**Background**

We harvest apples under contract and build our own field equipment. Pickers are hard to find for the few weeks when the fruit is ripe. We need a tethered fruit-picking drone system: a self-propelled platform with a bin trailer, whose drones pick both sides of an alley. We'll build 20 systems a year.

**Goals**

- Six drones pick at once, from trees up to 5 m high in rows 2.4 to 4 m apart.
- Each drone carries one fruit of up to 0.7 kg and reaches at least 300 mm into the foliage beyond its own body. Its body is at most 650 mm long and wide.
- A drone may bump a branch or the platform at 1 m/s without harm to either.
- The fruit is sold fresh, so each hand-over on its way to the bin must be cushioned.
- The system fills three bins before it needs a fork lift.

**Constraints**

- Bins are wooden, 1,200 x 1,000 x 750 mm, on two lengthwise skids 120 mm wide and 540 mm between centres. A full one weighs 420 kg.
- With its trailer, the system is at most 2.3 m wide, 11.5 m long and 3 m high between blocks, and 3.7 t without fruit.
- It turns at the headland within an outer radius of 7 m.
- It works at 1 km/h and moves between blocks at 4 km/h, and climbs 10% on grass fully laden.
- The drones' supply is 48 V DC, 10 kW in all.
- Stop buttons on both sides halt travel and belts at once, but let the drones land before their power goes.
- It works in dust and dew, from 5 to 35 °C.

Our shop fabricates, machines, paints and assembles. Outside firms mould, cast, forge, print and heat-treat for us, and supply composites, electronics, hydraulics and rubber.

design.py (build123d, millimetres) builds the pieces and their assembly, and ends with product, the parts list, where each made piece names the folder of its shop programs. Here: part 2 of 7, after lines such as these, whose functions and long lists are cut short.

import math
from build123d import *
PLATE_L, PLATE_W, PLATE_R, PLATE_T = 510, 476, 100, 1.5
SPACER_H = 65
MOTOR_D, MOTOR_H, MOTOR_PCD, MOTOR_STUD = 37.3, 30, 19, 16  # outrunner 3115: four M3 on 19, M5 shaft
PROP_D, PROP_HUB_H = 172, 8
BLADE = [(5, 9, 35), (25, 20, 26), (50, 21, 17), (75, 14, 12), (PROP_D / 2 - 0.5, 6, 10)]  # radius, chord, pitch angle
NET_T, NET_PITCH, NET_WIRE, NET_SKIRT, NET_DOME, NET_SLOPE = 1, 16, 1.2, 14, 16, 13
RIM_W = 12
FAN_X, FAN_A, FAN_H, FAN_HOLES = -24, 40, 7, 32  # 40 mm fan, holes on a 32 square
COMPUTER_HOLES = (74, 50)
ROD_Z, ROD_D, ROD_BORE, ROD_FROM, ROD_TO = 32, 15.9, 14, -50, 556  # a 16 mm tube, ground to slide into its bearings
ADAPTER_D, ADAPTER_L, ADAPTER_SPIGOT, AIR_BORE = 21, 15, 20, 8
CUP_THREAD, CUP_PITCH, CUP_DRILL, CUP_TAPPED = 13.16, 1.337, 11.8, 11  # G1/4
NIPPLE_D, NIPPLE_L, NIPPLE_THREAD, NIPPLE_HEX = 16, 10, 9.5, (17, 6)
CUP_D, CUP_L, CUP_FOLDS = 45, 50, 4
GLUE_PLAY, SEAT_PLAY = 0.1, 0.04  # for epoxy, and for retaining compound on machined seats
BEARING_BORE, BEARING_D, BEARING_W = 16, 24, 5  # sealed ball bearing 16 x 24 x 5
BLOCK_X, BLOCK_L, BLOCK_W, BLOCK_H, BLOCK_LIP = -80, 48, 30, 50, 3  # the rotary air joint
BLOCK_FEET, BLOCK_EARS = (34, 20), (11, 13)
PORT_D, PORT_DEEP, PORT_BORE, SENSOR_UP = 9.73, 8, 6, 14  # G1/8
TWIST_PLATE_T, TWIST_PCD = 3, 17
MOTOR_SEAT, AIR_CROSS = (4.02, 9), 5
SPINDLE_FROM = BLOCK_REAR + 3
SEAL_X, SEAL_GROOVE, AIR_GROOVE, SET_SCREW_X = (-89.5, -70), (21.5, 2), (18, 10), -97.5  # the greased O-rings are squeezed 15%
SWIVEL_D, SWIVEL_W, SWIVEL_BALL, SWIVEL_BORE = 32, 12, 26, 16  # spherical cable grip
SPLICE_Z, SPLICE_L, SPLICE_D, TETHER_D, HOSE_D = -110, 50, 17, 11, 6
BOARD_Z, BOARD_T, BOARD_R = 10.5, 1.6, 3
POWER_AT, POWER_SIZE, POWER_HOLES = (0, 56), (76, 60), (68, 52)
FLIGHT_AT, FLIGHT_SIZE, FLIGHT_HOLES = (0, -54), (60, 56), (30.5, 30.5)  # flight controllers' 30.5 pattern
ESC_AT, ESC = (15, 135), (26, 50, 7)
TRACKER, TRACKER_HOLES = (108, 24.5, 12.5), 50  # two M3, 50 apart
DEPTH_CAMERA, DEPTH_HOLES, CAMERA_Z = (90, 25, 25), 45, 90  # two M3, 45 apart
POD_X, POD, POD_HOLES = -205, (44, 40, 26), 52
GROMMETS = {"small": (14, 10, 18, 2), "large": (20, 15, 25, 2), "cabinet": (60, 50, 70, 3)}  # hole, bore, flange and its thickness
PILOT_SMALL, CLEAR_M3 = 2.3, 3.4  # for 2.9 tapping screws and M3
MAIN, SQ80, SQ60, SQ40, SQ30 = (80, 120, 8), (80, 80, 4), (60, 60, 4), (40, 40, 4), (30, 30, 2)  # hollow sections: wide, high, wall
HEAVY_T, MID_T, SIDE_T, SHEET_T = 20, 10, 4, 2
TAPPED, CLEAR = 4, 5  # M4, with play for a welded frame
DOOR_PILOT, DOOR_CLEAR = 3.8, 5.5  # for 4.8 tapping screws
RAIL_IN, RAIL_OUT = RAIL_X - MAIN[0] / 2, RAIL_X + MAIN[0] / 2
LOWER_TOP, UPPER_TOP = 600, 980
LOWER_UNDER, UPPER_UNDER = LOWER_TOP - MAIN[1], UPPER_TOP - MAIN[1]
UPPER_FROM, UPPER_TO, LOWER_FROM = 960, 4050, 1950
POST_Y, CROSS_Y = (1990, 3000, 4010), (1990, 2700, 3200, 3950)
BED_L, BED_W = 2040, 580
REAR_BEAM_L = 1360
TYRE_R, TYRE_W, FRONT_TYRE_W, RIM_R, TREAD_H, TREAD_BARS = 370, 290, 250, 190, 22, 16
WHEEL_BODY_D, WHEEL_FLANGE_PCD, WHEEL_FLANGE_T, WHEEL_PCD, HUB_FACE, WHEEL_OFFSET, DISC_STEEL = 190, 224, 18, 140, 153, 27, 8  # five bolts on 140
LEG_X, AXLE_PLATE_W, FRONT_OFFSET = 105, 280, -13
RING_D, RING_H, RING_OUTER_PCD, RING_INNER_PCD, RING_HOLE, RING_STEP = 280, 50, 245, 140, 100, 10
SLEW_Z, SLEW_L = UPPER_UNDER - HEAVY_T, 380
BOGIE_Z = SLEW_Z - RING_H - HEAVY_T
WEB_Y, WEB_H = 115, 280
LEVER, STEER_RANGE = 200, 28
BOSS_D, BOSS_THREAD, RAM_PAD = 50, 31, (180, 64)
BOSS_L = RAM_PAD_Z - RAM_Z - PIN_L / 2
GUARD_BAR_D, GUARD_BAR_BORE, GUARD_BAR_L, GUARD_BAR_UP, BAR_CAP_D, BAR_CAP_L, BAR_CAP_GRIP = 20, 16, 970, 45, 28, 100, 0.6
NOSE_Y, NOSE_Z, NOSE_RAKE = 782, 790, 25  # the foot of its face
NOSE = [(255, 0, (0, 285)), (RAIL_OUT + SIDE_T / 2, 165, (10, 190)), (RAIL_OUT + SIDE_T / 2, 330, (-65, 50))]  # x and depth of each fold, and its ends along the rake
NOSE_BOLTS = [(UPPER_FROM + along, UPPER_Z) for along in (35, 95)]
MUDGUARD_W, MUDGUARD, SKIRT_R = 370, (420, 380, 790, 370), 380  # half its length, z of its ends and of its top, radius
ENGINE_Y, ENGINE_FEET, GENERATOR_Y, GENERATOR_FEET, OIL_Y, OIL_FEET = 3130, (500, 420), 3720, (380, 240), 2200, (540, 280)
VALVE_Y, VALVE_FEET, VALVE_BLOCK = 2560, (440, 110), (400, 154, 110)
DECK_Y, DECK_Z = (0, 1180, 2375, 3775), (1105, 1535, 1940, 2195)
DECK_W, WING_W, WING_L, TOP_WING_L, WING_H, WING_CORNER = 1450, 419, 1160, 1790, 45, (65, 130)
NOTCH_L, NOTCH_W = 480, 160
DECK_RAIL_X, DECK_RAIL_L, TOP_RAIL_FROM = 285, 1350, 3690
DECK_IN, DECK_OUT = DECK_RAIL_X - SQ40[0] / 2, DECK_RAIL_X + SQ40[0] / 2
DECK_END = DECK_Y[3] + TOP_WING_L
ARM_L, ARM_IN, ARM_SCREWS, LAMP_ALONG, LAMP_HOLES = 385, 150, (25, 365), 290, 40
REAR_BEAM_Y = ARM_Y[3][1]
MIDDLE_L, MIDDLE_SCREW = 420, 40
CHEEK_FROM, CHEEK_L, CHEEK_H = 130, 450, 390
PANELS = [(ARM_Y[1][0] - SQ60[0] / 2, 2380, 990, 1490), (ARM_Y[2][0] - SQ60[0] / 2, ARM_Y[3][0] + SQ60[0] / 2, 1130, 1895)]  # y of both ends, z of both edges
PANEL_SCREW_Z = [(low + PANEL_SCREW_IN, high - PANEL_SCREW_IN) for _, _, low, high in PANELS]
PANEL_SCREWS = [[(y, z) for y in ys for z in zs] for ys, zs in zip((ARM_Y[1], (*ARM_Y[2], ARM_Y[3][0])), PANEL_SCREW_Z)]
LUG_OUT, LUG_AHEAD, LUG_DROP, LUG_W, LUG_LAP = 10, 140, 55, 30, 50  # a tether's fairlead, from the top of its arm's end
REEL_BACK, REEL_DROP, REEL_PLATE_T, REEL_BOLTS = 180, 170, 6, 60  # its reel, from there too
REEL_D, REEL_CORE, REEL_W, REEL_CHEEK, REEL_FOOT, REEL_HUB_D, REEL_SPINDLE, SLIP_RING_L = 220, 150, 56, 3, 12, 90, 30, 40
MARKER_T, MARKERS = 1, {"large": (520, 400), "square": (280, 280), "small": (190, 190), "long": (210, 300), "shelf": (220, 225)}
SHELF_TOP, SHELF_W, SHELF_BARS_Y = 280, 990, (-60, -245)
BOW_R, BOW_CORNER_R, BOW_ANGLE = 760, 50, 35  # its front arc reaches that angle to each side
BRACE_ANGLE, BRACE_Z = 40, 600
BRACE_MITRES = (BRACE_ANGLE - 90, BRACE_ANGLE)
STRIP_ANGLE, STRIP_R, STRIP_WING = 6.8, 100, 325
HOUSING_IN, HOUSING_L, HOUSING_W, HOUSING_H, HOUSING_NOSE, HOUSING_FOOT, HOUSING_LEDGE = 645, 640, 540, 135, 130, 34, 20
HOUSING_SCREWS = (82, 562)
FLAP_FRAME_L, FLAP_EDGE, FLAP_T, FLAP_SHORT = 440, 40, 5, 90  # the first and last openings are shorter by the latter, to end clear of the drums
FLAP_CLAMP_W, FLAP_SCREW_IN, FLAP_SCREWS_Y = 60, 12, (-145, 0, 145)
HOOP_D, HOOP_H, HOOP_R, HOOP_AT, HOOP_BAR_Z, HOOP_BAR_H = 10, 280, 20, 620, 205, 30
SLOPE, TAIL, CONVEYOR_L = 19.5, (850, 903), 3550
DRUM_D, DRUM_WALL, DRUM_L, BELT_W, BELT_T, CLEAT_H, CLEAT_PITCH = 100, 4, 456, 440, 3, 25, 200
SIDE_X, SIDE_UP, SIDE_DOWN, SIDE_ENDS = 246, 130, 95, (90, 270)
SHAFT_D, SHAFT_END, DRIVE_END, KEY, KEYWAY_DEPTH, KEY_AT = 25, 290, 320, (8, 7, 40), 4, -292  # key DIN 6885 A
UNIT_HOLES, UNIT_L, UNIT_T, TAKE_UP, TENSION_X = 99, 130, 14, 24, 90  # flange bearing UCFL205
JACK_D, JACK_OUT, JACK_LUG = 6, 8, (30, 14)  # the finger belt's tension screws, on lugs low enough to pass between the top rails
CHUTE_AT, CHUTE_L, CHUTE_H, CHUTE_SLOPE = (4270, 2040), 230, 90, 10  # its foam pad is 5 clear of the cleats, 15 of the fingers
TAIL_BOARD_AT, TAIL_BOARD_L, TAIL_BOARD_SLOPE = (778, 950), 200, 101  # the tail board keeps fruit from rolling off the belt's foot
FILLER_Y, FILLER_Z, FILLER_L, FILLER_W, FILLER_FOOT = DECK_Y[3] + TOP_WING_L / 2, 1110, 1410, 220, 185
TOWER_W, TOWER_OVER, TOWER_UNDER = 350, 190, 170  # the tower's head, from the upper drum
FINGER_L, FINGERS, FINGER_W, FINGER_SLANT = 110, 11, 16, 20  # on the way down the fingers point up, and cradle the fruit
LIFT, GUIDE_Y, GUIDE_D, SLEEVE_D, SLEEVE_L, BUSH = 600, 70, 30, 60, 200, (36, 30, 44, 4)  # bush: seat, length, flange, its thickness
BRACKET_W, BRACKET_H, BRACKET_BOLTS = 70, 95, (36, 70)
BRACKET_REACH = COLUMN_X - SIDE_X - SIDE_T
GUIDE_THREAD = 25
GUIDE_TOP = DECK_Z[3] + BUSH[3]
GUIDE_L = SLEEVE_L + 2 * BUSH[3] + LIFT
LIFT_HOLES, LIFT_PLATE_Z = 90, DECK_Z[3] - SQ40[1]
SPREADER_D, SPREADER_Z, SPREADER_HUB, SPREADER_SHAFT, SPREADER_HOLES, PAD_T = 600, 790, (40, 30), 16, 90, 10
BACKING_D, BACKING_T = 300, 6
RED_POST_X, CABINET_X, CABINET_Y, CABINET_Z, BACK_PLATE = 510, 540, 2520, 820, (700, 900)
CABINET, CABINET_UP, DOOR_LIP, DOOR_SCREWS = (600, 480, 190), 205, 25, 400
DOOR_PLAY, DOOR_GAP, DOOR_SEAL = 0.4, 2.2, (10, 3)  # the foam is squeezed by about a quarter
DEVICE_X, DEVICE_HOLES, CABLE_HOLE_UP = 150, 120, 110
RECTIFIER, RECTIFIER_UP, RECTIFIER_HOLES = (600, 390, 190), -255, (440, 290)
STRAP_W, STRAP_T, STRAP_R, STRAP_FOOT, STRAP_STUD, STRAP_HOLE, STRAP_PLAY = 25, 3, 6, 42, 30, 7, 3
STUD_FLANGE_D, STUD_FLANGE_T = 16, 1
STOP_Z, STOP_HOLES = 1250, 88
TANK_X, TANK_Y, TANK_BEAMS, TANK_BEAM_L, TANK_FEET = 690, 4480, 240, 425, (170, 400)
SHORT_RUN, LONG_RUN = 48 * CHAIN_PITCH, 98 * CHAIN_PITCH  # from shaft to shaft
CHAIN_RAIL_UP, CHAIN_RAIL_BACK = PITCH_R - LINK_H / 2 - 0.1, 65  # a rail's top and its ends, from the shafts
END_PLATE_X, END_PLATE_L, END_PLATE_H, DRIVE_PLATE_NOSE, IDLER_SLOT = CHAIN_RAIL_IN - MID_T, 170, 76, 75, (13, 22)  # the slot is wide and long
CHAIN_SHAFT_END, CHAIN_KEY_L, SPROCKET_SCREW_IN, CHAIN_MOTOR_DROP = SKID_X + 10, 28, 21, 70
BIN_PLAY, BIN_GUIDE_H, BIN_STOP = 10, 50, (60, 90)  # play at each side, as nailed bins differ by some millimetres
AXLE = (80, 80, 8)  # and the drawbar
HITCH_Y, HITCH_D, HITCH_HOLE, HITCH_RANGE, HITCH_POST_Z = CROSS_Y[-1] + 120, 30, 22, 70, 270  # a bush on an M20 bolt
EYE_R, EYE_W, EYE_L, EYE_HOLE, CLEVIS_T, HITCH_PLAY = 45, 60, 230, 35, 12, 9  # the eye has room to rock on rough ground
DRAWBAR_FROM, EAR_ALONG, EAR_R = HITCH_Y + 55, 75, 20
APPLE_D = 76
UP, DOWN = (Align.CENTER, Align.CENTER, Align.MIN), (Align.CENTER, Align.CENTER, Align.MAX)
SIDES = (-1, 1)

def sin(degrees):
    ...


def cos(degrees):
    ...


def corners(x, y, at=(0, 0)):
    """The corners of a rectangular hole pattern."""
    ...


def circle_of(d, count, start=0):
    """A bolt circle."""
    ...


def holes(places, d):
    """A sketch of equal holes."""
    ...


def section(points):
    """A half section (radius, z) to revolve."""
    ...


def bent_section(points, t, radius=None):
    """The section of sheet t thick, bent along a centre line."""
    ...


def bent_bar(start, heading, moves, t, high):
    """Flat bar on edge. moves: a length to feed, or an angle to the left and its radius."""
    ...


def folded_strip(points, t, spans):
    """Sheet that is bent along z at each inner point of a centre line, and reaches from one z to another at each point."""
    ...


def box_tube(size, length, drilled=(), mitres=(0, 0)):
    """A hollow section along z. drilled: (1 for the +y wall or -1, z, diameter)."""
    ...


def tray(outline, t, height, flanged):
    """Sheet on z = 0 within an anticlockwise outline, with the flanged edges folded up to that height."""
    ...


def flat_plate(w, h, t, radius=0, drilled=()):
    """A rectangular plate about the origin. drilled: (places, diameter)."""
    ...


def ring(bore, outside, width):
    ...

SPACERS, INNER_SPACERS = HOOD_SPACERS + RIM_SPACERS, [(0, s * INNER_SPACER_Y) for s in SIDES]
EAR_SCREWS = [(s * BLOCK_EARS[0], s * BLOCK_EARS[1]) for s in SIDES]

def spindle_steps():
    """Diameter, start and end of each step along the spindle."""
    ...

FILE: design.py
def make_spindle():
    steps = spindle_steps()
    length, air = steps["spigot"][2], BLOCK_X - SPINDLE_FROM
    with BuildPart() as spindle:
        for d, z0, z1 in steps.values():
            with Locations((0, 0, z0)):
                Cylinder(d / 2, z1 - z0, align=UP)
        rims = spindle.edges().filter_by(GeomType.CIRCLE)
        leads = [(steps["hub"][0], 0), (steps["seal"][0], steps["seal"][1]), (steps["seal"][0], steps["seal"][2]), (steps["spigot"][0], length)]
        chamfer([e for e in rims if any(abs(2 * e.radius - d) + abs(e.arc_center.Z - z) < 0.01 for d, z in leads)], 0.5)
        for x, (d, width) in [(x, SEAL_GROOVE) for x in SEAL_X] + [(BLOCK_X, AIR_GROOVE)]:
            with Locations((0, 0, x - SPINDLE_FROM - width / 2)):
                add(ring(d, 30, width), mode=Mode.SUBTRACT)
        with Locations((0, 0, air - 3)):
            Cylinder(AIR_BORE / 2, length, align=UP, mode=Mode.SUBTRACT)
        Cylinder(MOTOR_SEAT[0] / 2, MOTOR_SEAT[1], align=UP, mode=Mode.SUBTRACT)  # the gear motor's 4 mm shaft
        with Locations(Location((0, 0, air), (0, 90, 0))):
            Cylinder(AIR_CROSS / 2, 30, mode=Mode.SUBTRACT)
        with Locations(Location((0, 0, SET_SCREW_X - SPINDLE_FROM), (0, 90, 0))):
            Cylinder(1.5, 10, align=UP, mode=Mode.SUBTRACT)
    return spindle.part


def make_swivel_block():
    """z runs forward along the rod from the block's rear face, y up."""
    floor, seat = PLATE_T - ROD_Z, (BEARING_D + SEAT_PLAY) / 2
    with BuildPart() as block:
        with Locations((0, floor + BLOCK_H / 2)):
            Box(BLOCK_W, BLOCK_H, BLOCK_L, align=UP)
        revolve(section([(0, 0), (seat + 0.8, 0), (seat, 0.8), (seat, BLOCK_L - BLOCK_LIP), (BEARING_D / 2 - 1.5, BLOCK_L - BLOCK_LIP), (BEARING_D / 2 - 1.5, BLOCK_L), (0, BLOCK_L)]), Axis.Z, mode=Mode.SUBTRACT)
        extrude(holes(EAR_SCREWS, 3), 9, mode=Mode.SUBTRACT)
        under = Plane((0, floor, BLOCK_L / 2), x_dir=(0, 0, 1), z_dir=(0, 1, 0))
        extrude(under * holes(corners(*BLOCK_FEET), 3), 9, mode=Mode.SUBTRACT)
        extrude(under * holes([(0, 0)], PORT_D), PORT_DEEP, mode=Mode.SUBTRACT)
        extrude(under * holes([(0, 0)], PORT_BORE), -floor, mode=Mode.SUBTRACT)
        extrude(Plane((BLOCK_W / 2, floor + SENSOR_UP, BLOCK_L / 2), z_dir=(-1, 0, 0)) * holes([(0, 0)], 5), BLOCK_W / 2, mode=Mode.SUBTRACT)  # the vacuum sensor's M5 port
    return block.part


def make_twist_plate():
    return flat_plate(BLOCK_W + 2, 36, TWIST_PLATE_T, 3, [([(0, 0)], 12.2), (circle_of(TWIST_PCD, 2, 135), 2.9), (EAR_SCREWS, CLEAR_M3)])


def make_power_board():
    return flat_plate(*POWER_SIZE, BOARD_T, BOARD_R, [(corners(*POWER_HOLES), 3.2)])


def make_flight_board():
    return flat_plate(*FLIGHT_SIZE, BOARD_T, BOARD_R, [(corners(*FLIGHT_HOLES), 3.2)])


# ---------------------------------------------------------------- a drone: bought pieces
def canopy(inset):
    """What lies under the net's outer face, or under its inner one."""
    edge = RIM_W + 0.5 + inset
    with BuildPart() as dome:
        with BuildSketch():
            RectangleRounded(PLATE_L - 2 * edge, PLATE_W - 2 * edge, PLATE_R - edge)
        extrude(amount=NET_T + NET_SKIRT - inset * 0.8, taper=NET_SLOPE)
        extrude(dome.faces().sort_by(Axis.Z)[-1], NET_DOME - inset * 0.2, taper=90 - NET_SLOPE)
    return dome.part


def make_net():
    count = int(PLATE_L / NET_PITCH) // 2 * 2 + 1
    with BuildPart() as net:
        add(flat_plate(PLATE_L, PLATE_W, NET_T, PLATE_R, [(SPACERS, CLEAR_M3)]))  # the bound hem
        add(canopy(0))
        add(canopy(NET_T), mode=Mode.SUBTRACT)
        with Locations((0, 0, 2 * NET_T)), GridLocations(NET_PITCH, NET_PITCH, count, count - 2):
            Box(NET_PITCH - NET_WIRE, NET_PITCH - NET_WIRE, 50, align=UP, mode=Mode.SUBTRACT)
    return net.solids().sort_by(SortBy.VOLUME)[-1]


def make_motor_stator():
    with BuildPart() as stator:
        revolve(section([(3.2, 0), (16, 0), (16, 4), (6.2, 4), (6.2, 5), (14.5, 5), (15.5, 8), (15.5, 23), (14.5, 26), (3.2, 26)]), Axis.Z)
        extrude(holes(circle_of(MOTOR_PCD, 4), 3), 4, mode=Mode.SUBTRACT)
    return stator.part


def make_motor_bell():
    with BuildPart() as bell:
        revolve(section([(0, 0.5), (3.1, 0.5), (3.1, 27.5), (15.8, 27.5), (15.8, 4.5), (MOTOR_D / 2, 4.5), (MOTOR_D / 2, 28.4), (MOTOR_D / 2 - 0.6, 29), (7, 29), (7, MOTOR_H),
                         (2.5, MOTOR_H), (2.5, MOTOR_H + MOTOR_STUD), (0, MOTOR_H + MOTOR_STUD)]), Axis.Z)
        with Locations((0, 0, 28)), PolarLocations(11.5, 6):
            Box(6, 7, 4, mode=Mode.SUBTRACT)
    return bell.part


def make_left_propeller():
    with BuildPart() as blade:
        for r, chord, pitch in BLADE:
            with BuildSketch(Plane((r, 0, PROP_HUB_H / 2 + 1), x_dir=(0, cos(pitch), sin(pitch)), z_dir=(1, 0, 0))):
                Polygon((-chord / 2, 0), (chord / 5, -0.4), (chord / 2, 0), (chord / 5, chord / 14 + 0.4), align=None)
        loft()
    with BuildPart() as part:
        Cylinder(7, PROP_HUB_H, align=UP)
        with PolarLocations(0, 3):
            add(blade.part)
        Cylinder(2.52, PROP_HUB_H, align=UP, mode=Mode.SUBTRACT)
    return part.part


def make_right_propeller():
    with BuildPart() as part:
        add(make_left_propeller())
        mirror(about=Plane.XZ, mode=Mode.REPLACE)
    return part.part


def make_motor_controller():
    with BuildPart() as part:
        Box(*ESC, align=UP)
        with Locations((0, 0, ESC[2])), GridLocations(6, 0, 4, 1):
            Box(2, 34, 4, align=UP)
    return part.part


def make_spacer():
    with BuildPart() as part:
        with BuildSketch():
            RegularPolygon(2.5, 6, major_radius=False)
        extrude(amount=SPACER_H)
        with Locations((0, 0, 0), (0, 0, SPACER_H)):
            Cylinder(1.5, 18, mode=Mode.SUBTRACT)
    return part.part


def make_computer():
    with BuildPart() as part:
        extrude(holes(corners(*COMPUTER_HOLES), 6), 5)
        with Locations((0, 0, 5)):
            Box(COMPUTER_HOLES[0] + 8, COMPUTER_HOLES[1] + 8, 1.6, align=UP)
            Box(70, 45, 6, align=UP)
            with GridLocations(0, 6, 1, 7):
                Box(60, 2, 12, align=UP)
        extrude(holes(corners(*COMPUTER_HOLES), 3), 7, mode=Mode.SUBTRACT)
    return part.part


def make_fan():
    with BuildPart() as fan:
        add(flat_plate(FAN_A, FAN_A, FAN_H, 4, [([(0, 0)], FAN_A - 3), (corners(FAN_HOLES, FAN_HOLES), 3)]))
        Cylinder(9, FAN_H - 1, align=UP)
        with Locations((0, 0, 3)), PolarLocations(13.5, 7):
            Box(11, 6, 0.8, rotation=(35, 0, 0))
    return fan.part


def make_depth_camera():
    l, h, depth = DEPTH_CAMERA
    with BuildPart() as camera:
        with BuildSketch():
            SlotOverall(l, h)
        extrude(amount=depth)
        with BuildSketch(Plane.XY.offset(depth)):
            SlotOverall(l - 3, h - 3)
        extrude(amount=-0.8, mode=Mode.SUBTRACT)
        extrude(holes([(s * DEPTH_HOLES / 2, 0) for s in SIDES], 3), 4, mode=Mode.SUBTRACT)
    return camera.part


def make_depth_window():
    with BuildPart() as glass:
        with BuildSketch(Plane.XY.offset(DEPTH_CAMERA[2] - 0.8)):
            SlotOverall(DEPTH_CAMERA[0] - 3, DEPTH_CAMERA[1] - 3)
        extrude(amount=0.8)
        extrude(Pos(0, 0, DEPTH_CAMERA[2]) * holes([(x, 0) for x in (-32, -12, 18, 33)], 9), -0.4, mode=Mode.SUBTRACT)
    return glass.part


def make_tracking_camera():
    l, h, depth = TRACKER
    with BuildPart() as camera:
        add(flat_plate(l, h, depth, 4))
        add(Pos(0, 0, depth - 0.8) * flat_plate(l - 4, h - 4, 0.8, 2), mode=Mode.SUBTRACT)
        extrude(holes([(s * TRACKER_HOLES / 2, 0) for s in SIDES], 3), 4, mode=Mode.SUBTRACT)
    return camera.part


def make_tracking_window():
    l, h, depth = TRACKER
    with BuildPart() as glass:
        add(Pos(0, 0, depth - 0.8) * flat_plate(l - 4, h - 4, 0.8, 2))
        extrude(Pos(0, 0, depth) * holes([(-23, 0), (41, 0)], 14), -0.4, mode=Mode.SUBTRACT)
    return glass.part


def make_range_finder():
    with BuildPart() as part:
        add(flat_plate(POD[0] - 12.4, POD[1] - 12.4, 14, 2))
        extrude(holes([(-6, 0), (6, 0)], 10), 1, mode=Mode.SUBTRACT)
    return part.part


def make_cup():
    neck, waist, pitch, wall = NIPPLE_D / 2 + 3, CUP_D / 2 - 6, (CUP_L - NIPPLE_L - 4) / CUP_FOLDS, 2.5
    outside = [(neck, 0), (neck + 1, NIPPLE_L - 4)]
    for k in range(CUP_FOLDS):
        z = NIPPLE_L + k * pitch
        outside += [(CUP_D / 2, z + 1.5), (CUP_D / 2, z + 4), (waist, z + pitch - 1.5)]
    outside += [(CUP_D / 2, CUP_L)]
    inside = [(NIPPLE_D / 2, 0), (NIPPLE_D / 2, NIPPLE_L)] + [(r - wall, z) for r, z in outside[3:]]
    with BuildPart() as cup:
        revolve(section(outside + inside[::-1]), Axis.Z)
    return cup.part


def make_cup_nipple():
    flats, high = NIPPLE_HEX
    with BuildPart() as nipple:
        with BuildSketch():
            RegularPolygon(flats / 2, 6, major_radius=False)
        extrude(amount=-high)
        Cylinder(NIPPLE_D / 2, NIPPLE_L, align=UP)
        Cylinder(CUP_THREAD / 2, high + NIPPLE_THREAD, align=DOWN)
        Cylinder(AIR_BORE / 2, CUP_L, mode=Mode.SUBTRACT)
    return nipple.part


def make_twist_motor():
    with BuildPart() as motor:
        revolve(section([(0, -4), (2.1, -4), (2.1, 2), (6, 2), (6, 0), (11, 0), (11, -22), (10.8, -22), (10.8, -54), (10, -54), (10, -62), (0, -62)]), Axis.Z)
        extrude(holes(circle_of(TWIST_PCD, 4, 45), 2.5), -4, mode=Mode.SUBTRACT)
    return motor.part


def make_twist_shaft():
    with BuildPart() as shaft:
        with Locations((0, 0, -4)):
            Cylinder(2, 16, align=UP)
        with Locations((3.5, 0, 4)):
            Box(4, 4, 8, align=UP, mode=Mode.SUBTRACT)
    return shaft.part


def make_o_ring():
    with BuildPart() as part:
        Torus(SEAL_GROOVE[0] / 2 + 0.75, 0.75)
    return part.part


def make_hose_fitting():
    seat = HOSE_D / 2 + 0.1
    with BuildPart() as fitting:
        with BuildSketch():
            RegularPolygon(6, 6, major_radius=False)
        extrude(amount=5)
        revolve(section([(2.5, -6), (PORT_D / 2, -6), (PORT_D / 2, 0), (5.9, 0), (5.9, 16.5), (4, 16.5), (4, 17.6), (5, 17.6), (5, 19), (2.5, 19)]), Axis.Z)
        revolve(section([(0, -6), (2.5, -6), (2.5, 2.5), (seat, 2.5), (seat, 19), (0, 19)]), Axis.Z, mode=Mode.SUBTRACT)
    return fitting.part


def make_vacuum_sensor():
    with BuildPart() as sensor:
        revolve(section([(0, -5), (2.5, -5), (2.5, 0), (6, 0), (6, 15), (0, 15)]), Axis.Z)
    return sensor.part


def make_grip_socket(play=0.05):
    with BuildPart() as socket:
        Cylinder(SWIVEL_D / 2, SWIVEL_W)
        Sphere(SWIVEL_BALL / 2 + play, mode=Mode.SUBTRACT)
    return socket.part


def make_grip_ball():
    with BuildPart() as ball:
        Sphere(SWIVEL_BALL / 2)
        Cylinder(SWIVEL_BORE / 2, SWIVEL_BALL, mode=Mode.SUBTRACT)
    return ball.part


def make_apple():
    r = APPLE_D / 2
    with BuildPart() as apple:
        with BuildSketch(Plane.XZ):
            with BuildLine():
                Spline((0, -0.8 * r), (0.35 * r, -0.9 * r), (0.85 * r, -0.5 * r), (r, 0.15 * r), (0.8 * r, 0.72 * r), (0.4 * r, 0.9 * r), (0, 0.7 * r))
                Line((0, 0.7 * r), (0, -0.8 * r))
            make_face()
        revolve(axis=Axis.Z)
    return apple.part


# ---------------------------------------------------------------- the chassis and its steering bogie
def make_lower_rail():
    return box_tube(MAIN, REAR_BEAM_Y - MAIN[0] / 2 - LOWER_FROM)


def make_upper_rail():
    """Tapped in both walls, it serves on either side."""
    with BuildPart() as rail:
        add(box_tube(MAIN, UPPER_TO - UPPER_FROM))
        extrude(Plane.YZ * holes([(0, y - UPPER_FROM) for y, _ in NOSE_BOLTS], 8), MAIN[0], both=True, mode=Mode.SUBTRACT)
    return rail.part


def make_rear_beam():
    return box_tube(MAIN, REAR_BEAM_L)


def make_cross_member():
    return box_tube(SQ80, 2 * RAIL_IN)


def make_chassis_post():
    return box_tube(SQ80, UPPER_UNDER - LOWER_TOP)


def make_tank_beam():
    return box_tube(SQ80, TANK_BEAM_L)


BED_Y = LOWER_FROM + BED_L / 2
BED_BOLTS = corners(*ENGINE_FEET, (0, ENGINE_Y)) + corners(*GENERATOR_FEET, (0, GENERATOR_Y)) + corners(*OIL_FEET, (0, OIL_Y)) + corners(*VALVE_FEET, (0, VALVE_Y))


def make_engine_bed():
    with BuildPart() as bed:
        add(flat_plate(BED_W, BED_L, MID_T, 20, [([(x, y - BED_Y) for x, y in BED_BOLTS], 10)]))
        with BuildSketch():  # under the sump and the oil tank's drain
            with Locations((0, ENGINE_Y - BED_Y - 200), (0, OIL_Y - BED_Y + 100)):
                RectangleRounded(260, 300, 40)
        extrude(amount=MID_T, mode=Mode.SUBTRACT)
    return bed.part


def wheel_plate(high):
    """A plate that carries a wheel motor, whose axis is the origin."""
    with BuildPart() as plate:
        with BuildSketch():
            Circle(AXLE_PLATE_W / 2)
            Rectangle(AXLE_PLATE_W, high, align=(Align.CENTER, Align.MIN))
            Circle(WHEEL_BODY_D / 2 + 0.5, mode=Mode.SUBTRACT)
            add(holes(circle_of(WHEEL_FLANGE_PCD, 4, 45), 16), mode=Mode.SUBTRACT)
        extrude(amount=HEAVY_T)
    return plate.part


def make_axle_plate():
    return wheel_plate(LOWER_TOP - 15 - TYRE_R)


def make_bogie_leg():
    return wheel_plate(BOGIE_Z - TYRE_R)


def make_bogie_web():
    return flat_plate(2 * (LEG_X - HEAVY_T), WEB_H, MID_T)


def make_bogie_plate():
    with BuildPart() as plate:
        with BuildSketch():
            RectangleRounded(2 * LEG_X + 30, AXLE_PLATE_W + 20, 15)
            with Locations((LEVER / 2, 0)):
                SlotCenterToCenter(LEVER, 60)
            Circle(RING_HOLE / 2 - 10, mode=Mode.SUBTRACT)  # for the front motors' hoses
            add(holes(circle_of(RING_INNER_PCD, 6, 30), 13.5) + holes([(LEVER, 0)], 20), mode=Mode.SUBTRACT)
        extrude(amount=HEAVY_T)
    return plate.part


def make_slew_plate():
    return flat_plate(2 * RAIL_OUT, SLEW_L, HEAVY_T, 15, [([(0, 0)], RING_HOLE), ([(LEVER, 0)], 40), (circle_of(RING_OUTER_PCD, 8, 22.5), 12)])


def make_ram_boss():
    with BuildPart() as boss:
        add(ring(17.5, BOSS_D, BOSS_L))
        Cylinder(10, BOSS_THREAD, align=UP, mode=Mode.SUBTRACT)
    return boss.part


def make_ram_pad():
    return flat_plate(*RAM_PAD, HEAVY_T, 10)


def make_guard_bar():
    return ring(GUARD_BAR_BORE, GUARD_BAR_D, GUARD_BAR_L)


def make_nose_guard():
    """It comes off for the tail drum's bearings."""
    folds = [(-x, y, span) for x, y, span in NOSE[::-1]] + NOSE
    level = Rot(-NOSE_RAKE, 0, 0) * Pos(0, -NOSE_Y, -NOSE_Z)
    with BuildPart() as nose:
        add(folded_strip([fold[:2] for fold in folds], SIDE_T, [fold[2] for fold in folds]))
        extrude(level * (Plane.YZ * holes(NOSE_BOLTS, 9)), RAIL_OUT + SIDE_T, both=True, mode=Mode.SUBTRACT)
    return nose.part


def arch(size, width):
    half, foot, top, radius = size
    with BuildPart() as guard:
        extrude(bent_section([(-half, foot), (-half, top), (half, top), (half, foot)], SHEET_T, radius), width, dir=(0, 0, 1))
    return guard.part


def make_mudguard():
    return arch(MUDGUARD, MUDGUARD_W)


def make_mudguard_skirt():
    half, foot, top, radius = MUDGUARD
    with BuildPart() as skirt:
        with BuildSketch() as outline:
            with Locations((0, foot)):
                Rectangle(2 * half + SHEET_T, top + SHEET_T / 2 - foot, align=(Align.CENTER, Align.MIN))
            fillet(outline.vertices().group_by(Axis.Y)[-1], radius + SHEET_T)
            with Locations((0, TYRE_R)):
                Circle(SKIRT_R, mode=Mode.SUBTRACT)
        extrude(amount=SHEET_T)
    return skirt.part


def make_bin_stop():
    return flat_plate(*BIN_STOP, MID_T, 5)


def make_front_stop():
    return flat_plate(*BIN_STOP, HEAVY_T, 5)


def make_hitch_post():
    return box_tube(SQ80, LOWER_TOP - SQ80[1] - HITCH_POST_Z)


def make_clevis_plate():
    """At full lock the drawbar meets an ear of the lower one."""
    aside, root = AXLE[0] / 2 + EAR_R, CROSS_Y[-1] + SQ80[0] / 2 - HITCH_Y
    ear_x, ear_y = EAR_ALONG * sin(HITCH_RANGE) + aside * cos(HITCH_RANGE), EAR_ALONG * cos(HITCH_RANGE) - aside * sin(HITCH_RANGE)
    half = [(SQ80[0] / 2, root), (ear_x, ear_y - EAR_R), (ear_x, ear_y - 5)]
    with BuildPart() as plate:
        with BuildSketch():
            Polygon(*half, (0, 0), *[(-x, y) for x, y in half[::-1]], align=None)
            Circle(EYE_R)
            add(holes([(s * ear_x, ear_y) for s in SIDES], 2 * EAR_R))
            Circle(HITCH_HOLE / 2, mode=Mode.SUBTRACT)
        extrude(amount=CLEVIS_T)
    return plate.part


def make_hitch_bush():
    return ring(HITCH_HOLE - 1, HITCH_D, HEAVY_T + 2 * HITCH_PLAY)


# ---------------------------------------------------------------- decks
def column_length(deck):
    return DECK_Z[deck] - SQ40[1] - UPPER_TOP


def make_first_column():
    return box_tube(SQ60, column_length(0))


def make_second_column():
    return box_tube(SQ60, column_length(1), [(1, z - UPPER_TOP, TAPPED) for z in PANEL_SCREW_Z[0]])


def make_third_column():
    return box_tube(SQ60, column_length(2), [(1, z - UPPER_TOP, TAPPED) for z in PANEL_SCREW_Z[1]])


def make_fourth_column():
    return box_tube(SQ60, column_length(3), [(1, z - UPPER_TOP, TAPPED) for z in PANEL_SCREW_Z[1]])


def make_rear_column():
    return box_tube(SQ60, DECK_Z[3] - SQ40[1] - LOWER_TOP, [(1, STOP_Z - LOWER_TOP + s * STOP_HOLES / 2, TAPPED) for s in SIDES])


def make_cabinet_post():
    return box_tube(SQ60, DECK_Z[1] - SQ40[1] - LOWER_UNDER, [(-1, STOP_Z - LOWER_UNDER + s * STOP_HOLES / 2, TAPPED) for s in SIDES])


def make_short_outrigger():
    return box_tube(SQ60, RED_POST_X - SQ60[0] / 2 - RAIL_OUT)


def make_long_outrigger():
    return box_tube(SQ60, CABINET_X - RAIL_OUT)


def make_deck_rail():
    screws = [MIDDLE_SCREW, MIDDLE_L - MIDDLE_SCREW] + [HOUSING_IN + y for y in HOUSING_SCREWS]
    return box_tube(SQ40, DECK_RAIL_L, [(1, y, TAPPED) for y in screws])


def make_top_rail():
    length = DECK_END - TOP_RAIL_FROM
    return box_tube(SQ40, length, [(1, y, TAPPED) for y in (*HOUSING_SCREWS, length - MIDDLE_L + MIDDLE_SCREW, length - MIDDLE_SCREW)])


def make_deck_arm():
    return box_tube(SQ40, ARM_L, [(1, x, TAPPED) for x in ARM_SCREWS] + [(-1, LAMP_ALONG + s * LAMP_HOLES / 2, TAPPED) for s in SIDES])


def make_deck_tie():
    return box_tube(SQ40, 2 * DECK_IN)


def make_wing_ledge():
    return box_tube(SQ30, WING_L - 2 * ARM_IN - SQ40[0])


def make_tether_lug():
    """The origin is the middle of the fairlead; x points outward and y to the rear."""
    r = SWIVEL_D / 2 + 12
    with BuildPart() as lug:
        with BuildSketch():
            Polygon((r, 0), (-LUG_OUT, LUG_AHEAD - LUG_LAP), (-LUG_OUT, LUG_AHEAD + 15), (-LUG_OUT - LUG_W, LUG_AHEAD + 15), (-LUG_OUT - LUG_W, LUG_AHEAD - LUG_LAP), (-r, 0), align=None)
            Circle(r)
            Circle((SWIVEL_D + GLUE_PLAY) / 2, mode=Mode.SUBTRACT)
        extrude(amount=MID_T)
    return lug.part


def make_reel_plate():
    """The origin is the top of the arm's end; x points to the rear and y up."""
    r, front = REEL_HUB_D / 2, 10 - LUG_LAP
    with BuildPart() as plate:
        with BuildSketch() as outline:
            Polygon((front, -4), (front, -LUG_DROP - 25), (REEL_BACK - r / 2, -REEL_DROP - r), (REEL_BACK + r, -REEL_DROP - r), (REEL_BACK + r, r / 2 - REEL_DROP), (SQ40[0], -4), align=None)
            fillet(outline.vertices(), 15)
            add(holes(circle_of(REEL_BOLTS, 2), 9).moved(Pos(REEL_BACK, -REEL_DROP)), mode=Mode.SUBTRACT)
        extrude(amount=REEL_PLATE_T)
    return plate.part


def wing(length, notch):
    """A deck's wing, upside down, with its inner edge on the y axis."""
    (cx, cy), y = WING_CORNER, length / 2
    outline = [(0, -y), (WING_W - cx, -y), (WING_W, cy - y), (WING_W, y - cy), (WING_W - cx, y), (0, y)]
    edge = DECK_W / 2 - WING_W - DECK_OUT
    with BuildPart() as part:
        add(tray(outline, SHEET_T, WING_H, range(5)))
        extrude(holes([(x - edge, s * (y - ARM_IN)) for x in ARM_SCREWS for s in SIDES], CLEAR), SHEET_T, mode=Mode.SUBTRACT)
        if notch:
            with BuildSketch():
                Polygon((0, -NOTCH_L / 2 - 30), (NOTCH_W, -NOTCH_L / 2), (NOTCH_W, NOTCH_L / 2), (0, NOTCH_L / 2 + 30), align=None)
            extrude(amount=SHEET_T, mode=Mode.SUBTRACT)
    return part.part


def make_wing():
    return wing(WING_L, False)


def make_top_wing():
    return wing(TOP_WING_L, True)


MIDDLE_SCREWS = corners(2 * DECK_RAIL_X, MIDDLE_L - 2 * MIDDLE_SCREW)


def make_middle_plate():
    return flat_plate(2 * DECK_OUT, MIDDLE_L, SHEET_T, 2, [(MIDDLE_SCREWS, CLEAR)])


def make_deck_cheek():
    with BuildPart() as cheek:
        with BuildSketch():
            RectangleRounded(CHEEK_L, CHEEK_H, 5, align=(Align.MIN, Align.MAX))
            with Locations((CHEEK_L * 0.7, -CHEEK_H)):
                SlotOverall(2 * CHEEK_H - 220, CHEEK_L * 0.4, rotation=90, mode=Mode.SUBTRACT)
        extrude(amount=SIDE_T)
    return cheek.part


def side_panel(k):
    """x and y are the platform's y and z."""
    front, rear, low, high = PANELS[k]
    with BuildPart() as panel:
        with BuildSketch():
            with Locations((front, low)):
                RectangleRounded(rear - front, high - low, 10, align=(Align.MIN, Align.MIN))
            add(holes(PANEL_SCREWS[k], CLEAR), mode=Mode.SUBTRACT)
        extrude(amount=SHEET_T)
    return panel.part


def make_front_panel():
    return side_panel(0)


def make_rear_panel():
    return side_panel(1)


def make_large_marker():
    return flat_plate(*MARKERS["large"], MARKER_T, 2)


def make_square_marker():
    return flat_plate(*MARKERS["square"], MARKER_T, 2)


def make_small_marker():
    return flat_plate(*MARKERS["small"], MARKER_T, 2)


def make_long_marker():
    return flat_plate(*MARKERS["long"], MARKER_T, 2)


def make_shelf_marker():
    return flat_plate(*MARKERS["shelf"], SHEET_T, 2)


def make_shelf_post():
    return box_tube(SQ40, DECK_Z[0] - SHELF_TOP + SQ40[1])


def make_shelf_brace():
    return box_tube(SQ30, (DECK_Z[0] - SQ40[1] - BRACE_Z) / cos(BRACE_ANGLE), mitres=BRACE_MITRES)


def make_shelf_bar():
    return box_tube(SQ40, SHELF_W)


def make_shelf_spar():
    return box_tube(SQ40, SHELF_BARS_Y[0] - SHELF_BARS_Y[1] - SQ40[0])


BOW_X, BOW_FROM = SHELF_W / 2 + SIDE_T / 2, SHELF_BARS_Y[0] + SQ40[0] / 2
BOW_SIDE = SHELF_BARS_Y[0] - SHELF_BARS_Y[1] + SQ40[0]
BOW_SLANT = (BOW_X - BOW_CORNER_R * (1 - sin(BOW_ANGLE)) - BOW_R * sin(BOW_ANGLE)) / cos(BOW_ANGLE)
BOW_CENTRE_Y = BOW_FROM - BOW_SIDE - BOW_CORNER_R * cos(BOW_ANGLE) - BOW_SLANT * sin(BOW_ANGLE) + BOW_R * cos(BOW_ANGLE)
BOW_MOVES = [BOW_SIDE, (90 - BOW_ANGLE, BOW_CORNER_R), BOW_SLANT, (2 * BOW_ANGLE, BOW_R), BOW_SLANT, (90 - BOW_ANGLE, BOW_CORNER_R), BOW_SIDE]
SPAR_REACH = [SHELF_BARS_Y[1] - SQ40[0] / 2 - BOW_CENTRE_Y + math.sqrt((BOW_R - SIDE_T / 2) ** 2 - x ** 2) for x in (DECK_IN, DECK_OUT)]
SPAR_MITRES = (0, round(math.degrees(math.atan2(SPAR_REACH[0] - SPAR_REACH[1], SQ40[0])), 1))


def make_bow_spar():
    return box_tube(SQ40, round(sum(SPAR_REACH) / 2 - 0.05, 1), mitres=SPAR_MITRES)


def make_shelf_bow():
    return bent_bar((-BOW_X, BOW_FROM), -90, BOW_MOVES, SIDE_T, SQ40[1])


STRIP_MOVES = [STRIP_WING, (STRIP_ANGLE, STRIP_R), 2 * DECK_OUT + 20, (STRIP_ANGLE, STRIP_R), STRIP_WING]
STRIP_FROM = (-STRIP_MOVES[2] / 2 - STRIP_R * sin(STRIP_ANGLE) - STRIP_WING * cos(STRIP_ANGLE), -SQ40[0] - SIDE_T / 2 + STRIP_R * (1 - cos(STRIP_ANGLE)) + STRIP_WING * sin(STRIP_ANGLE))


def make_front_strip():
    return bent_bar(STRIP_FROM, -STRIP_ANGLE, STRIP_MOVES, SIDE_T, WING_H)


# ---------------------------------------------------------------- the padded housings that take the fruit
def make_housing_side():
    """A Z section along z, with its foot on y = 0 and its web's outer face on x = 0."""
    t, length = SHEET_T, HOUSING_L - 2 * SHEET_T
    with BuildPart() as side:
        extrude(bent_section([(HOUSING_FOOT, t / 2), (-t / 2, t / 2), (-t / 2, HOUSING_H - 1.5 * t), (-HOUSING_LEDGE, HOUSING_H - 1.5 * t)], t), length / 2, both=True)
        screws = [(DECK_RAIL_X - HOUSING_W / 2, y - t - HOUSING_L / 2) for y in HOUSING_SCREWS]
        extrude(Plane.XZ * holes(screws, CLEAR), -t, mode=Mode.SUBTRACT)
    return side.part


def make_housing_nose():
    t = SHEET_T
    with BuildPart() as nose:
        extrude(bent_section([(t / 2, 0), (t / 2, HOUSING_H - t / 2), (HOUSING_NOSE, HOUSING_H - t / 2)], t), HOUSING_W / 2, both=True)
    return nose.part


FLAP_OUT = HOUSING_W / 2 - HOUSING_LEDGE - 6
FLAP_SCREWS = [(s * (FLAP_OUT - FLAP_SCREW_IN), y) for s in SIDES for y in FLAP_SCREWS_Y]


def flap_frame(short):
    with BuildPart() as frame:
        with BuildSketch():
            RectangleRounded(HOUSING_W - 8, FLAP_FRAME_L, 2)
            with Locations((0, short / 2)):
                RectangleRounded(HOUSING_W - 2 * FLAP_EDGE - 20, FLAP_FRAME_L - 2 * FLAP_EDGE - short, 10, mode=Mode.SUBTRACT)
            add(holes(FLAP_SCREWS, CLEAR), mode=Mode.SUBTRACT)
        extrude(amount=SHEET_T)
    return frame.part


def make_flap_frame():
    return flap_frame(0)


def make_short_flap_frame():
    return flap_frame(FLAP_SHORT)


FLAP_W, FLAP_L = HOUSING_W / 2 - HOUSING_LEDGE - 8, FLAP_FRAME_L - 2 * FLAP_EDGE - 6


def make_flap():  # it sags, and a fruit slips through between the two; drawn flat
    return flat_plate(FLAP_W, FLAP_L, FLAP_T, 5, [([(FLAP_W / 2 - FLAP_SCREW_IN, y) for y in FLAP_SCREWS_Y], CLEAR)])


def make_flap_clamp():
    return flat_plate(FLAP_CLAMP_W, FLAP_L, SIDE_T, 5, [([(FLAP_CLAMP_W / 2 - FLAP_SCREW_IN, y) for y in FLAP_SCREWS_Y], TAPPED)])


HOOP_X = HOUSING_W / 2 + HOOP_D / 2 + SHEET_T


def make_hoop():
    with BuildPart() as hoop:
        with BuildLine(Plane.XZ):
            FilletPolyline((-HOOP_X, 0), (-HOOP_X, HOOP_H), (HOOP_X, HOOP_H), (HOOP_X, 0), radius=HOOP_R)
        with BuildSketch():
            with Locations((-HOOP_X, 0)):
                Circle(HOOP_D / 2)
        sweep()
    return hoop.part


def make_hoop_bar():
    return flat_plate(2 * HOOP_X + HOOP_D, HOOP_BAR_H, SHEET_T, 2)

# ---------------------------------------------------------------- the main belt and the bin filler
# Both have x from the idle drum to the driven one, and z along the drums.
def drum_seats(length):
    """The openings for both shafts and their bearings' bolts; the idle drum's are long, to tension the belt."""
    with BuildSketch() as sketch:
        for x, play in ((0, TAKE_UP), (length, 0)):
            with Locations((x, 0)):
                RectangleRounded(SHAFT_D + 3 + play, SHAFT_D + 3, 13)
                Rectangle(SHAFT_D + 3 + play, 300, align=(Align.CENTER, Align.MAX))
                with Locations(*circle_of(UNIT_HOLES, 2)):
                    SlotOverall(13.5 + play, 13.5) if play else Circle(13.5 / 2)
    return sketch.sketch


def make_conveyor_side():
    with BuildPart() as side:
        with BuildSketch():
            with Locations((-SIDE_ENDS[0], -SIDE_DOWN)):
                RectangleRounded(CONVEYOR_L + sum(SIDE_ENDS), SIDE_UP + SIDE_DOWN, 30, align=(Align.MIN, Align.MIN))
            add(drum_seats(CONVEYOR_L), mode=Mode.SUBTRACT)
        extrude(amount=SIDE_T)
    return side.part


def make_slider_bed():
    return flat_plate(CONVEYOR_L - 2 * DRUM_D - 60, 2 * SIDE_X, SHEET_T)


def make_belt_tie():
    return box_tube(SQ40, 2 * SIDE_X)


def make_conveyor_stay():
    return box_tube(SQ40, DECK_OUT - SIDE_X - SIDE_T)


def make_chute():
    x, y = SIDE_X - SHEET_T / 2, SHEET_T / 2
    with BuildPart() as chute:
        extrude(bent_section([(-x, CHUTE_H), (-x, y), (x, y), (x, CHUTE_H)], SHEET_T), CHUTE_L, dir=(0, 0, 1))
    return chute.part


def make_chute_pad():
    return flat_plate(2 * (SIDE_X - 2 * SHEET_T), CHUTE_L, PAD_T)


def make_tail_board():
    return flat_plate(2 * SIDE_X, TAIL_BOARD_L, SHEET_T)


def make_drum_shell():
    return ring(DRUM_D - 2 * DRUM_WALL, DRUM_D, DRUM_L)


def make_drum_disc():
    return ring(SHAFT_D + 0.2, DRUM_D - 2 * DRUM_WALL - 0.2, MID_T)


def shaft(start):
    with BuildPart() as part:
        with Locations((0, 0, -start)):
            Cylinder(SHAFT_D / 2, start + SHAFT_END, align=UP)
        chamfer(part.edges().filter_by(GeomType.CIRCLE), 1)
    return part.part


def make_idle_shaft():
    return shaft(SHAFT_END)


def parallel_key(length, at):
    with BuildPart() as key:
        with BuildSketch(Plane.YZ.offset(SHAFT_D / 2 - KEYWAY_DEPTH)):
            with Locations((0, at)):
                SlotOverall(length, KEY[0], rotation=90)
        extrude(amount=KEY[1])
    return key.part


def make_key():
    return parallel_key(KEY[2], KEY_AT)


def make_drive_shaft():
    with BuildPart() as part:
        add(shaft(DRIVE_END))
        add(make_key(), mode=Mode.SUBTRACT)
    return part.part


def make_tension_lug():
    return flat_plate(30, 24, MID_T, 0, [([(0, 0)], 10)])


def make_jack_lug():
    return flat_plate(*JACK_LUG, MID_T, 0, [([(0, JACK_OUT - JACK_LUG[1] / 2)], JACK_D)])


def belt(length):
    with BuildPart() as band:
        with BuildSketch():
            with Locations((length / 2, 0)):
                SlotCenterToCenter(length, DRUM_D + 2 * BELT_T)
                SlotCenterToCenter(length, DRUM_D, mode=Mode.SUBTRACT)
        extrude(amount=BELT_W / 2, both=True)
    return band.part


def along_belt(length):
    """A place every pitch on both straight runs, with y pointing out of the belt."""
    count = int(length // CLEAT_PITCH)
    return [Location((length / 2 + (k - (count - 1) / 2) * CLEAT_PITCH, s * (DRUM_D / 2 + 1), 0), (0, 0, 90 - 90 * s)) for k in range(count) for s in SIDES]


def make_main_belt():
    with BuildPart() as part:
        add(belt(CONVEYOR_L))
        with Locations(*along_belt(CONVEYOR_L)):
            Box(6, CLEAT_H + BELT_T - 1, BELT_W - 20, align=(Align.CENTER, Align.MIN, Align.CENTER))
    return part.part


def make_finger_belt():
    with BuildPart() as comb:
        Box(5, 15, BELT_W - 10, align=(Align.CENTER, Align.MIN, Align.CENTER))
        with Locations(*[(0, 0, (k - (FINGERS - 1) / 2) * (BELT_W - 10 - FINGER_W) / (FINGERS - 1)) for k in range(FINGERS)]):
            Box(5, FINGER_L, FINGER_W, align=(Align.CENTER, Align.MIN, Align.CENTER))
    over_the_top = [Pos(FILLER_L, 0) * Rot(0, 0, turn) * Pos(0, DRUM_D / 2 + 1) for turn in (-45, -135)]
    with BuildPart() as part:
        add(belt(FILLER_L))
        with Locations(*[at * Rot(0, 0, -FINGER_SLANT) for at in along_belt(FILLER_L) + over_the_top]):
            add(comb.part)
    return part.part


# The filler's brackets: x of the flat leg's face on the guide bar, y, and the way the other leg points
GUIDE_BRACKETS = [(GUIDE_TOP - FILLER_Z, GUIDE_Y, 1), (GUIDE_TOP - GUIDE_L - FILLER_Z, GUIDE_Y, -1)]
LIFT_BRACKET = (GUIDE_TOP - FILLER_Z, -GUIDE_Y, 1)


def bracket_bolts(x, y, way):
    return [(x + way * BRACKET_BOLTS[1], y + s * BRACKET_BOLTS[0] / 2) for s in SIDES]


def make_filler_cheek():
    with BuildPart() as cheek:
        with BuildSketch():
            with Locations((-FILLER_FOOT, 0)):
                Rectangle(FILLER_FOOT + FILLER_L, FILLER_W, align=(Align.MIN, Align.CENTER))
            with Locations((FILLER_L - TOWER_UNDER, 0)):
                RectangleRounded(TOWER_UNDER + TOWER_OVER - SHEET_T, TOWER_W - 2 * SHEET_T, 10, align=(Align.MIN, Align.CENTER))
            add(drum_seats(FILLER_L), mode=Mode.SUBTRACT)
            add(holes([p for b in GUIDE_BRACKETS + [LIFT_BRACKET] for p in bracket_bolts(*b)], 11), mode=Mode.SUBTRACT)
        extrude(amount=SIDE_T)
    return cheek.part


def make_filler_hood():
    x, y = FILLER_L + TOWER_OVER - SHEET_T / 2, TOWER_W / 2 - SHEET_T / 2
    with BuildPart() as hood:
        extrude(bent_section([(x - 60, y), (x, y), (x, -y), (x - 60, -y)], SHEET_T), SIDE_X + SIDE_T + 5, both=True)
    return hood.part


def make_filler_foot():
    return flat_plate(2 * SIDE_X, 100, MID_T, 0, [(circle_of(SPREADER_HOLES, 2), 9)])


def make_filler_bracket():
    """The flat leg's face is y = 0, the other leg's face x = 0."""
    with BuildPart() as bracket:
        extrude(bent_section([(MID_T / 2, BRACKET_H), (MID_T / 2, MID_T / 2), (BRACKET_REACH + 25, MID_T / 2)], MID_T, 2 * MID_T), BRACKET_W / 2, both=True)
        extrude(Plane.XZ * holes([(BRACKET_REACH, 0)], 13.5), -MID_T, mode=Mode.SUBTRACT)
        extrude(Plane.YZ * holes([(BRACKET_BOLTS[1], s * BRACKET_BOLTS[0] / 2) for s in SIDES], 11), MID_T, mode=Mode.SUBTRACT)
    return bracket.part


def tapped_bar(length, lead_in=1):
    with BuildPart() as bar:
        Cylinder(GUIDE_D / 2, length, align=UP)
        if lead_in:
            chamfer(bar.edges().filter_by(GeomType.CIRCLE), lead_in)
        with Locations((0, 0, 0), (0, 0, length)):
            Cylinder(6, 2 * GUIDE_THREAD, mode=Mode.SUBTRACT)
    return bar.part


def make_guide_bar():
    return tapped_bar(GUIDE_L)


def make_guide_sleeve():
    seat = BUSH[0] / 2
    half = [(seat, 0.8), (seat + 0.8, 0), (SLEEVE_D / 2, 0)]
    with BuildPart() as sleeve:
        revolve(section(half + [(r, SLEEVE_L - z) for r, z in half[::-1]]), Axis.Z)
    return sleeve.part


def make_lift_plate():
    return flat_plate(SLEEVE_D + 10, LIFT_HOLES + 36, MID_T, 0, [([(5, 0)], 32), ([(5, s * LIFT_HOLES / 2) for s in SIDES], 11)])


def make_spreader_disc():
    return ring(SPREADER_HUB[0] + 30, SPREADER_D, SHEET_T)


def make_spreader_backing():
    return ring(SPREADER_SHAFT + 4, BACKING_D, BACKING_T)


def make_spreader_pad():
    return ring(SPREADER_HUB[0] + 60, SPREADER_D, PAD_T)


def make_spreader_hub():
    d, high = SPREADER_HUB
    with BuildPart() as hub:
        add(ring(SPREADER_SHAFT + 0.02, d, high))
        with Locations(Location((0, 0, high - 10), (0, 90, 0))):
            Cylinder(4, d, align=UP, mode=Mode.SUBTRACT)
    return hub.part


# ---------------------------------------------------------------- the side cabinets
# x along the platform, y up, z outward from the back plate.
DEVICE_BOLTS = [(s * DEVICE_X + u * DEVICE_HOLES / 2, CABINET_UP + 60) for s in SIDES for u in SIDES]
CABLE_HOLE, CABLE_HOLES = GROMMETS["cabinet"][0], [(s * DEVICE_X, CABINET_UP - CABINET[1] / 2 + CABLE_HOLE_UP) for s in SIDES]
DOOR_Z = SIDE_T + CABINET[2] + DOOR_GAP + SHEET_T
DOOR_SCREW_Z = DOOR_Z - DOOR_LIP + 8


def make_back_plate():
    return flat_plate(*BACK_PLATE, SIDE_T, 10, [(DEVICE_BOLTS + corners(*RECTIFIER_HOLES, (0, RECTIFIER_UP)), 9), (CABLE_HOLES, CABLE_HOLE)])


def make_cabinet():  # its four corner seams are welded shut; drawn open
    w, h, deep = CABINET
    with BuildPart() as cabinet:
        add(tray([(-w / 2, -h / 2), (w / 2, -h / 2), (w / 2, h / 2), (-w / 2, h / 2)], SHEET_T, deep, range(4)))
        extrude(Pos(0, -CABINET_UP) * (holes(DEVICE_BOLTS, 9) + holes(CABLE_HOLES, CABLE_HOLE)), SHEET_T, mode=Mode.SUBTRACT)
        extrude(Plane.XZ * holes([(s * DOOR_SCREWS / 2, DOOR_SCREW_Z - SIDE_T) for s in SIDES], DOOR_PILOT), h, both=True, mode=Mode.SUBTRACT)
    return cabinet.part


DOOR = [side + 2 * (SHEET_T + DOOR_PLAY) for side in CABINET[:2]]


def make_cabinet_door():
    w, h = DOOR
    with BuildPart() as door:
        add(tray([(-w / 2, -h / 2), (w / 2, -h / 2), (w / 2, h / 2), (-w / 2, h / 2)], SHEET_T, DOOR_LIP, range(4)))
        extrude(Plane.XZ * holes([(s * DOOR_SCREWS / 2, DOOR_Z - DOOR_SCREW_Z) for s in SIDES], DOOR_CLEAR), h, both=True, mode=Mode.SUBTRACT)
    return door.part


def strap_moves(width, deep):
    """Round a unit of that width and depth, from one foot to the other."""
    half = [STRAP_FOOT - STRAP_R, (90, STRAP_R), deep - 2 * STRAP_R, (-90, STRAP_R)]
    return half + [width + 2 * STRAP_PLAY + STRAP_T - 2 * STRAP_R] + half[::-1]


def strap_end(width):
    return width / 2 + STRAP_PLAY + STRAP_T / 2 + STRAP_FOOT


STRAPPED = {"cabinet": (DOOR[0], DOOR_Z - SIDE_T - STUD_FLANGE_T), "rectifier": (RECTIFIER[0], RECTIFIER[2] - STUD_FLANGE_T)}
STRAP_STUD_X = CABINET[0] / 2 + STRAP_STUD


def strap(width, deep):
    with BuildPart() as band:
        add(bent_bar((-strap_end(width), STRAP_T / 2), 0, strap_moves(width, deep), STRAP_T, STRAP_W))
        extrude(Plane.XZ * holes([(s * STRAP_STUD_X, STRAP_W / 2) for s in SIDES], STRAP_HOLE), -STRAP_T, mode=Mode.SUBTRACT)
    return band.part


def make_cabinet_strap():
    return strap(*STRAPPED["cabinet"])


def make_rectifier_strap():
    return strap(*STRAPPED["rectifier"])


def make_door_seal():
    (w, h, _), (wide, t) = CABINET, DOOR_SEAL
    with BuildPart() as seal:
        with BuildSketch():
            RectangleRounded(w, h, 2)
            RectangleRounded(w - 2 * wide, h - 2 * wide, 2, mode=Mode.SUBTRACT)
        extrude(amount=t)
    return seal.part


def make_tank_plate():
    return flat_plate(TANK_FEET[0] + 60, TANK_FEET[1] + 50, MID_T, 10, [(corners(*TANK_FEET), 10)])


# ---------------------------------------------------------------- the bin conveyors
# x from the idlers to the driven shaft, y up, z along that shaft.
def make_short_chain_rail():
    return box_tube(SQ60, SHORT_RUN - 2 * CHAIN_RAIL_BACK)


def make_long_chain_rail():
    return box_tube(SQ60, LONG_RUN - 2 * CHAIN_RAIL_BACK)


def make_drive_plate():
    """The shaft drops into it from above."""
    with BuildPart() as plate:
        with BuildSketch():
            with Locations((-END_PLATE_L, 0)):
                RectangleRounded(END_PLATE_L + DRIVE_PLATE_NOSE, END_PLATE_H, 10, align=(Align.MIN, Align.CENTER))
            with Locations((0, END_PLATE_H / 2)):
                SlotCenterToCenter(END_PLATE_H, SHAFT_D + 3, rotation=90, mode=Mode.SUBTRACT)
            add(holes(circle_of(UNIT_HOLES, 2), 12), mode=Mode.SUBTRACT)
        extrude(amount=MID_T)
    return plate.part


def make_idler_plate():
    """The idler is drawn along the slot to tension its chain."""
    wide, long = IDLER_SLOT
    with BuildPart() as plate:
        with BuildSketch():
            with Locations((-long, 0)):
                RectangleRounded(END_PLATE_L + long, END_PLATE_H, 10, align=(Align.MIN, Align.CENTER))
                SlotCenterToCenter(2 * long + 10, wide, mode=Mode.SUBTRACT)
        extrude(amount=MID_T)
    return plate.part


def make_chain_key():
    return parallel_key(CHAIN_KEY_L, 0)
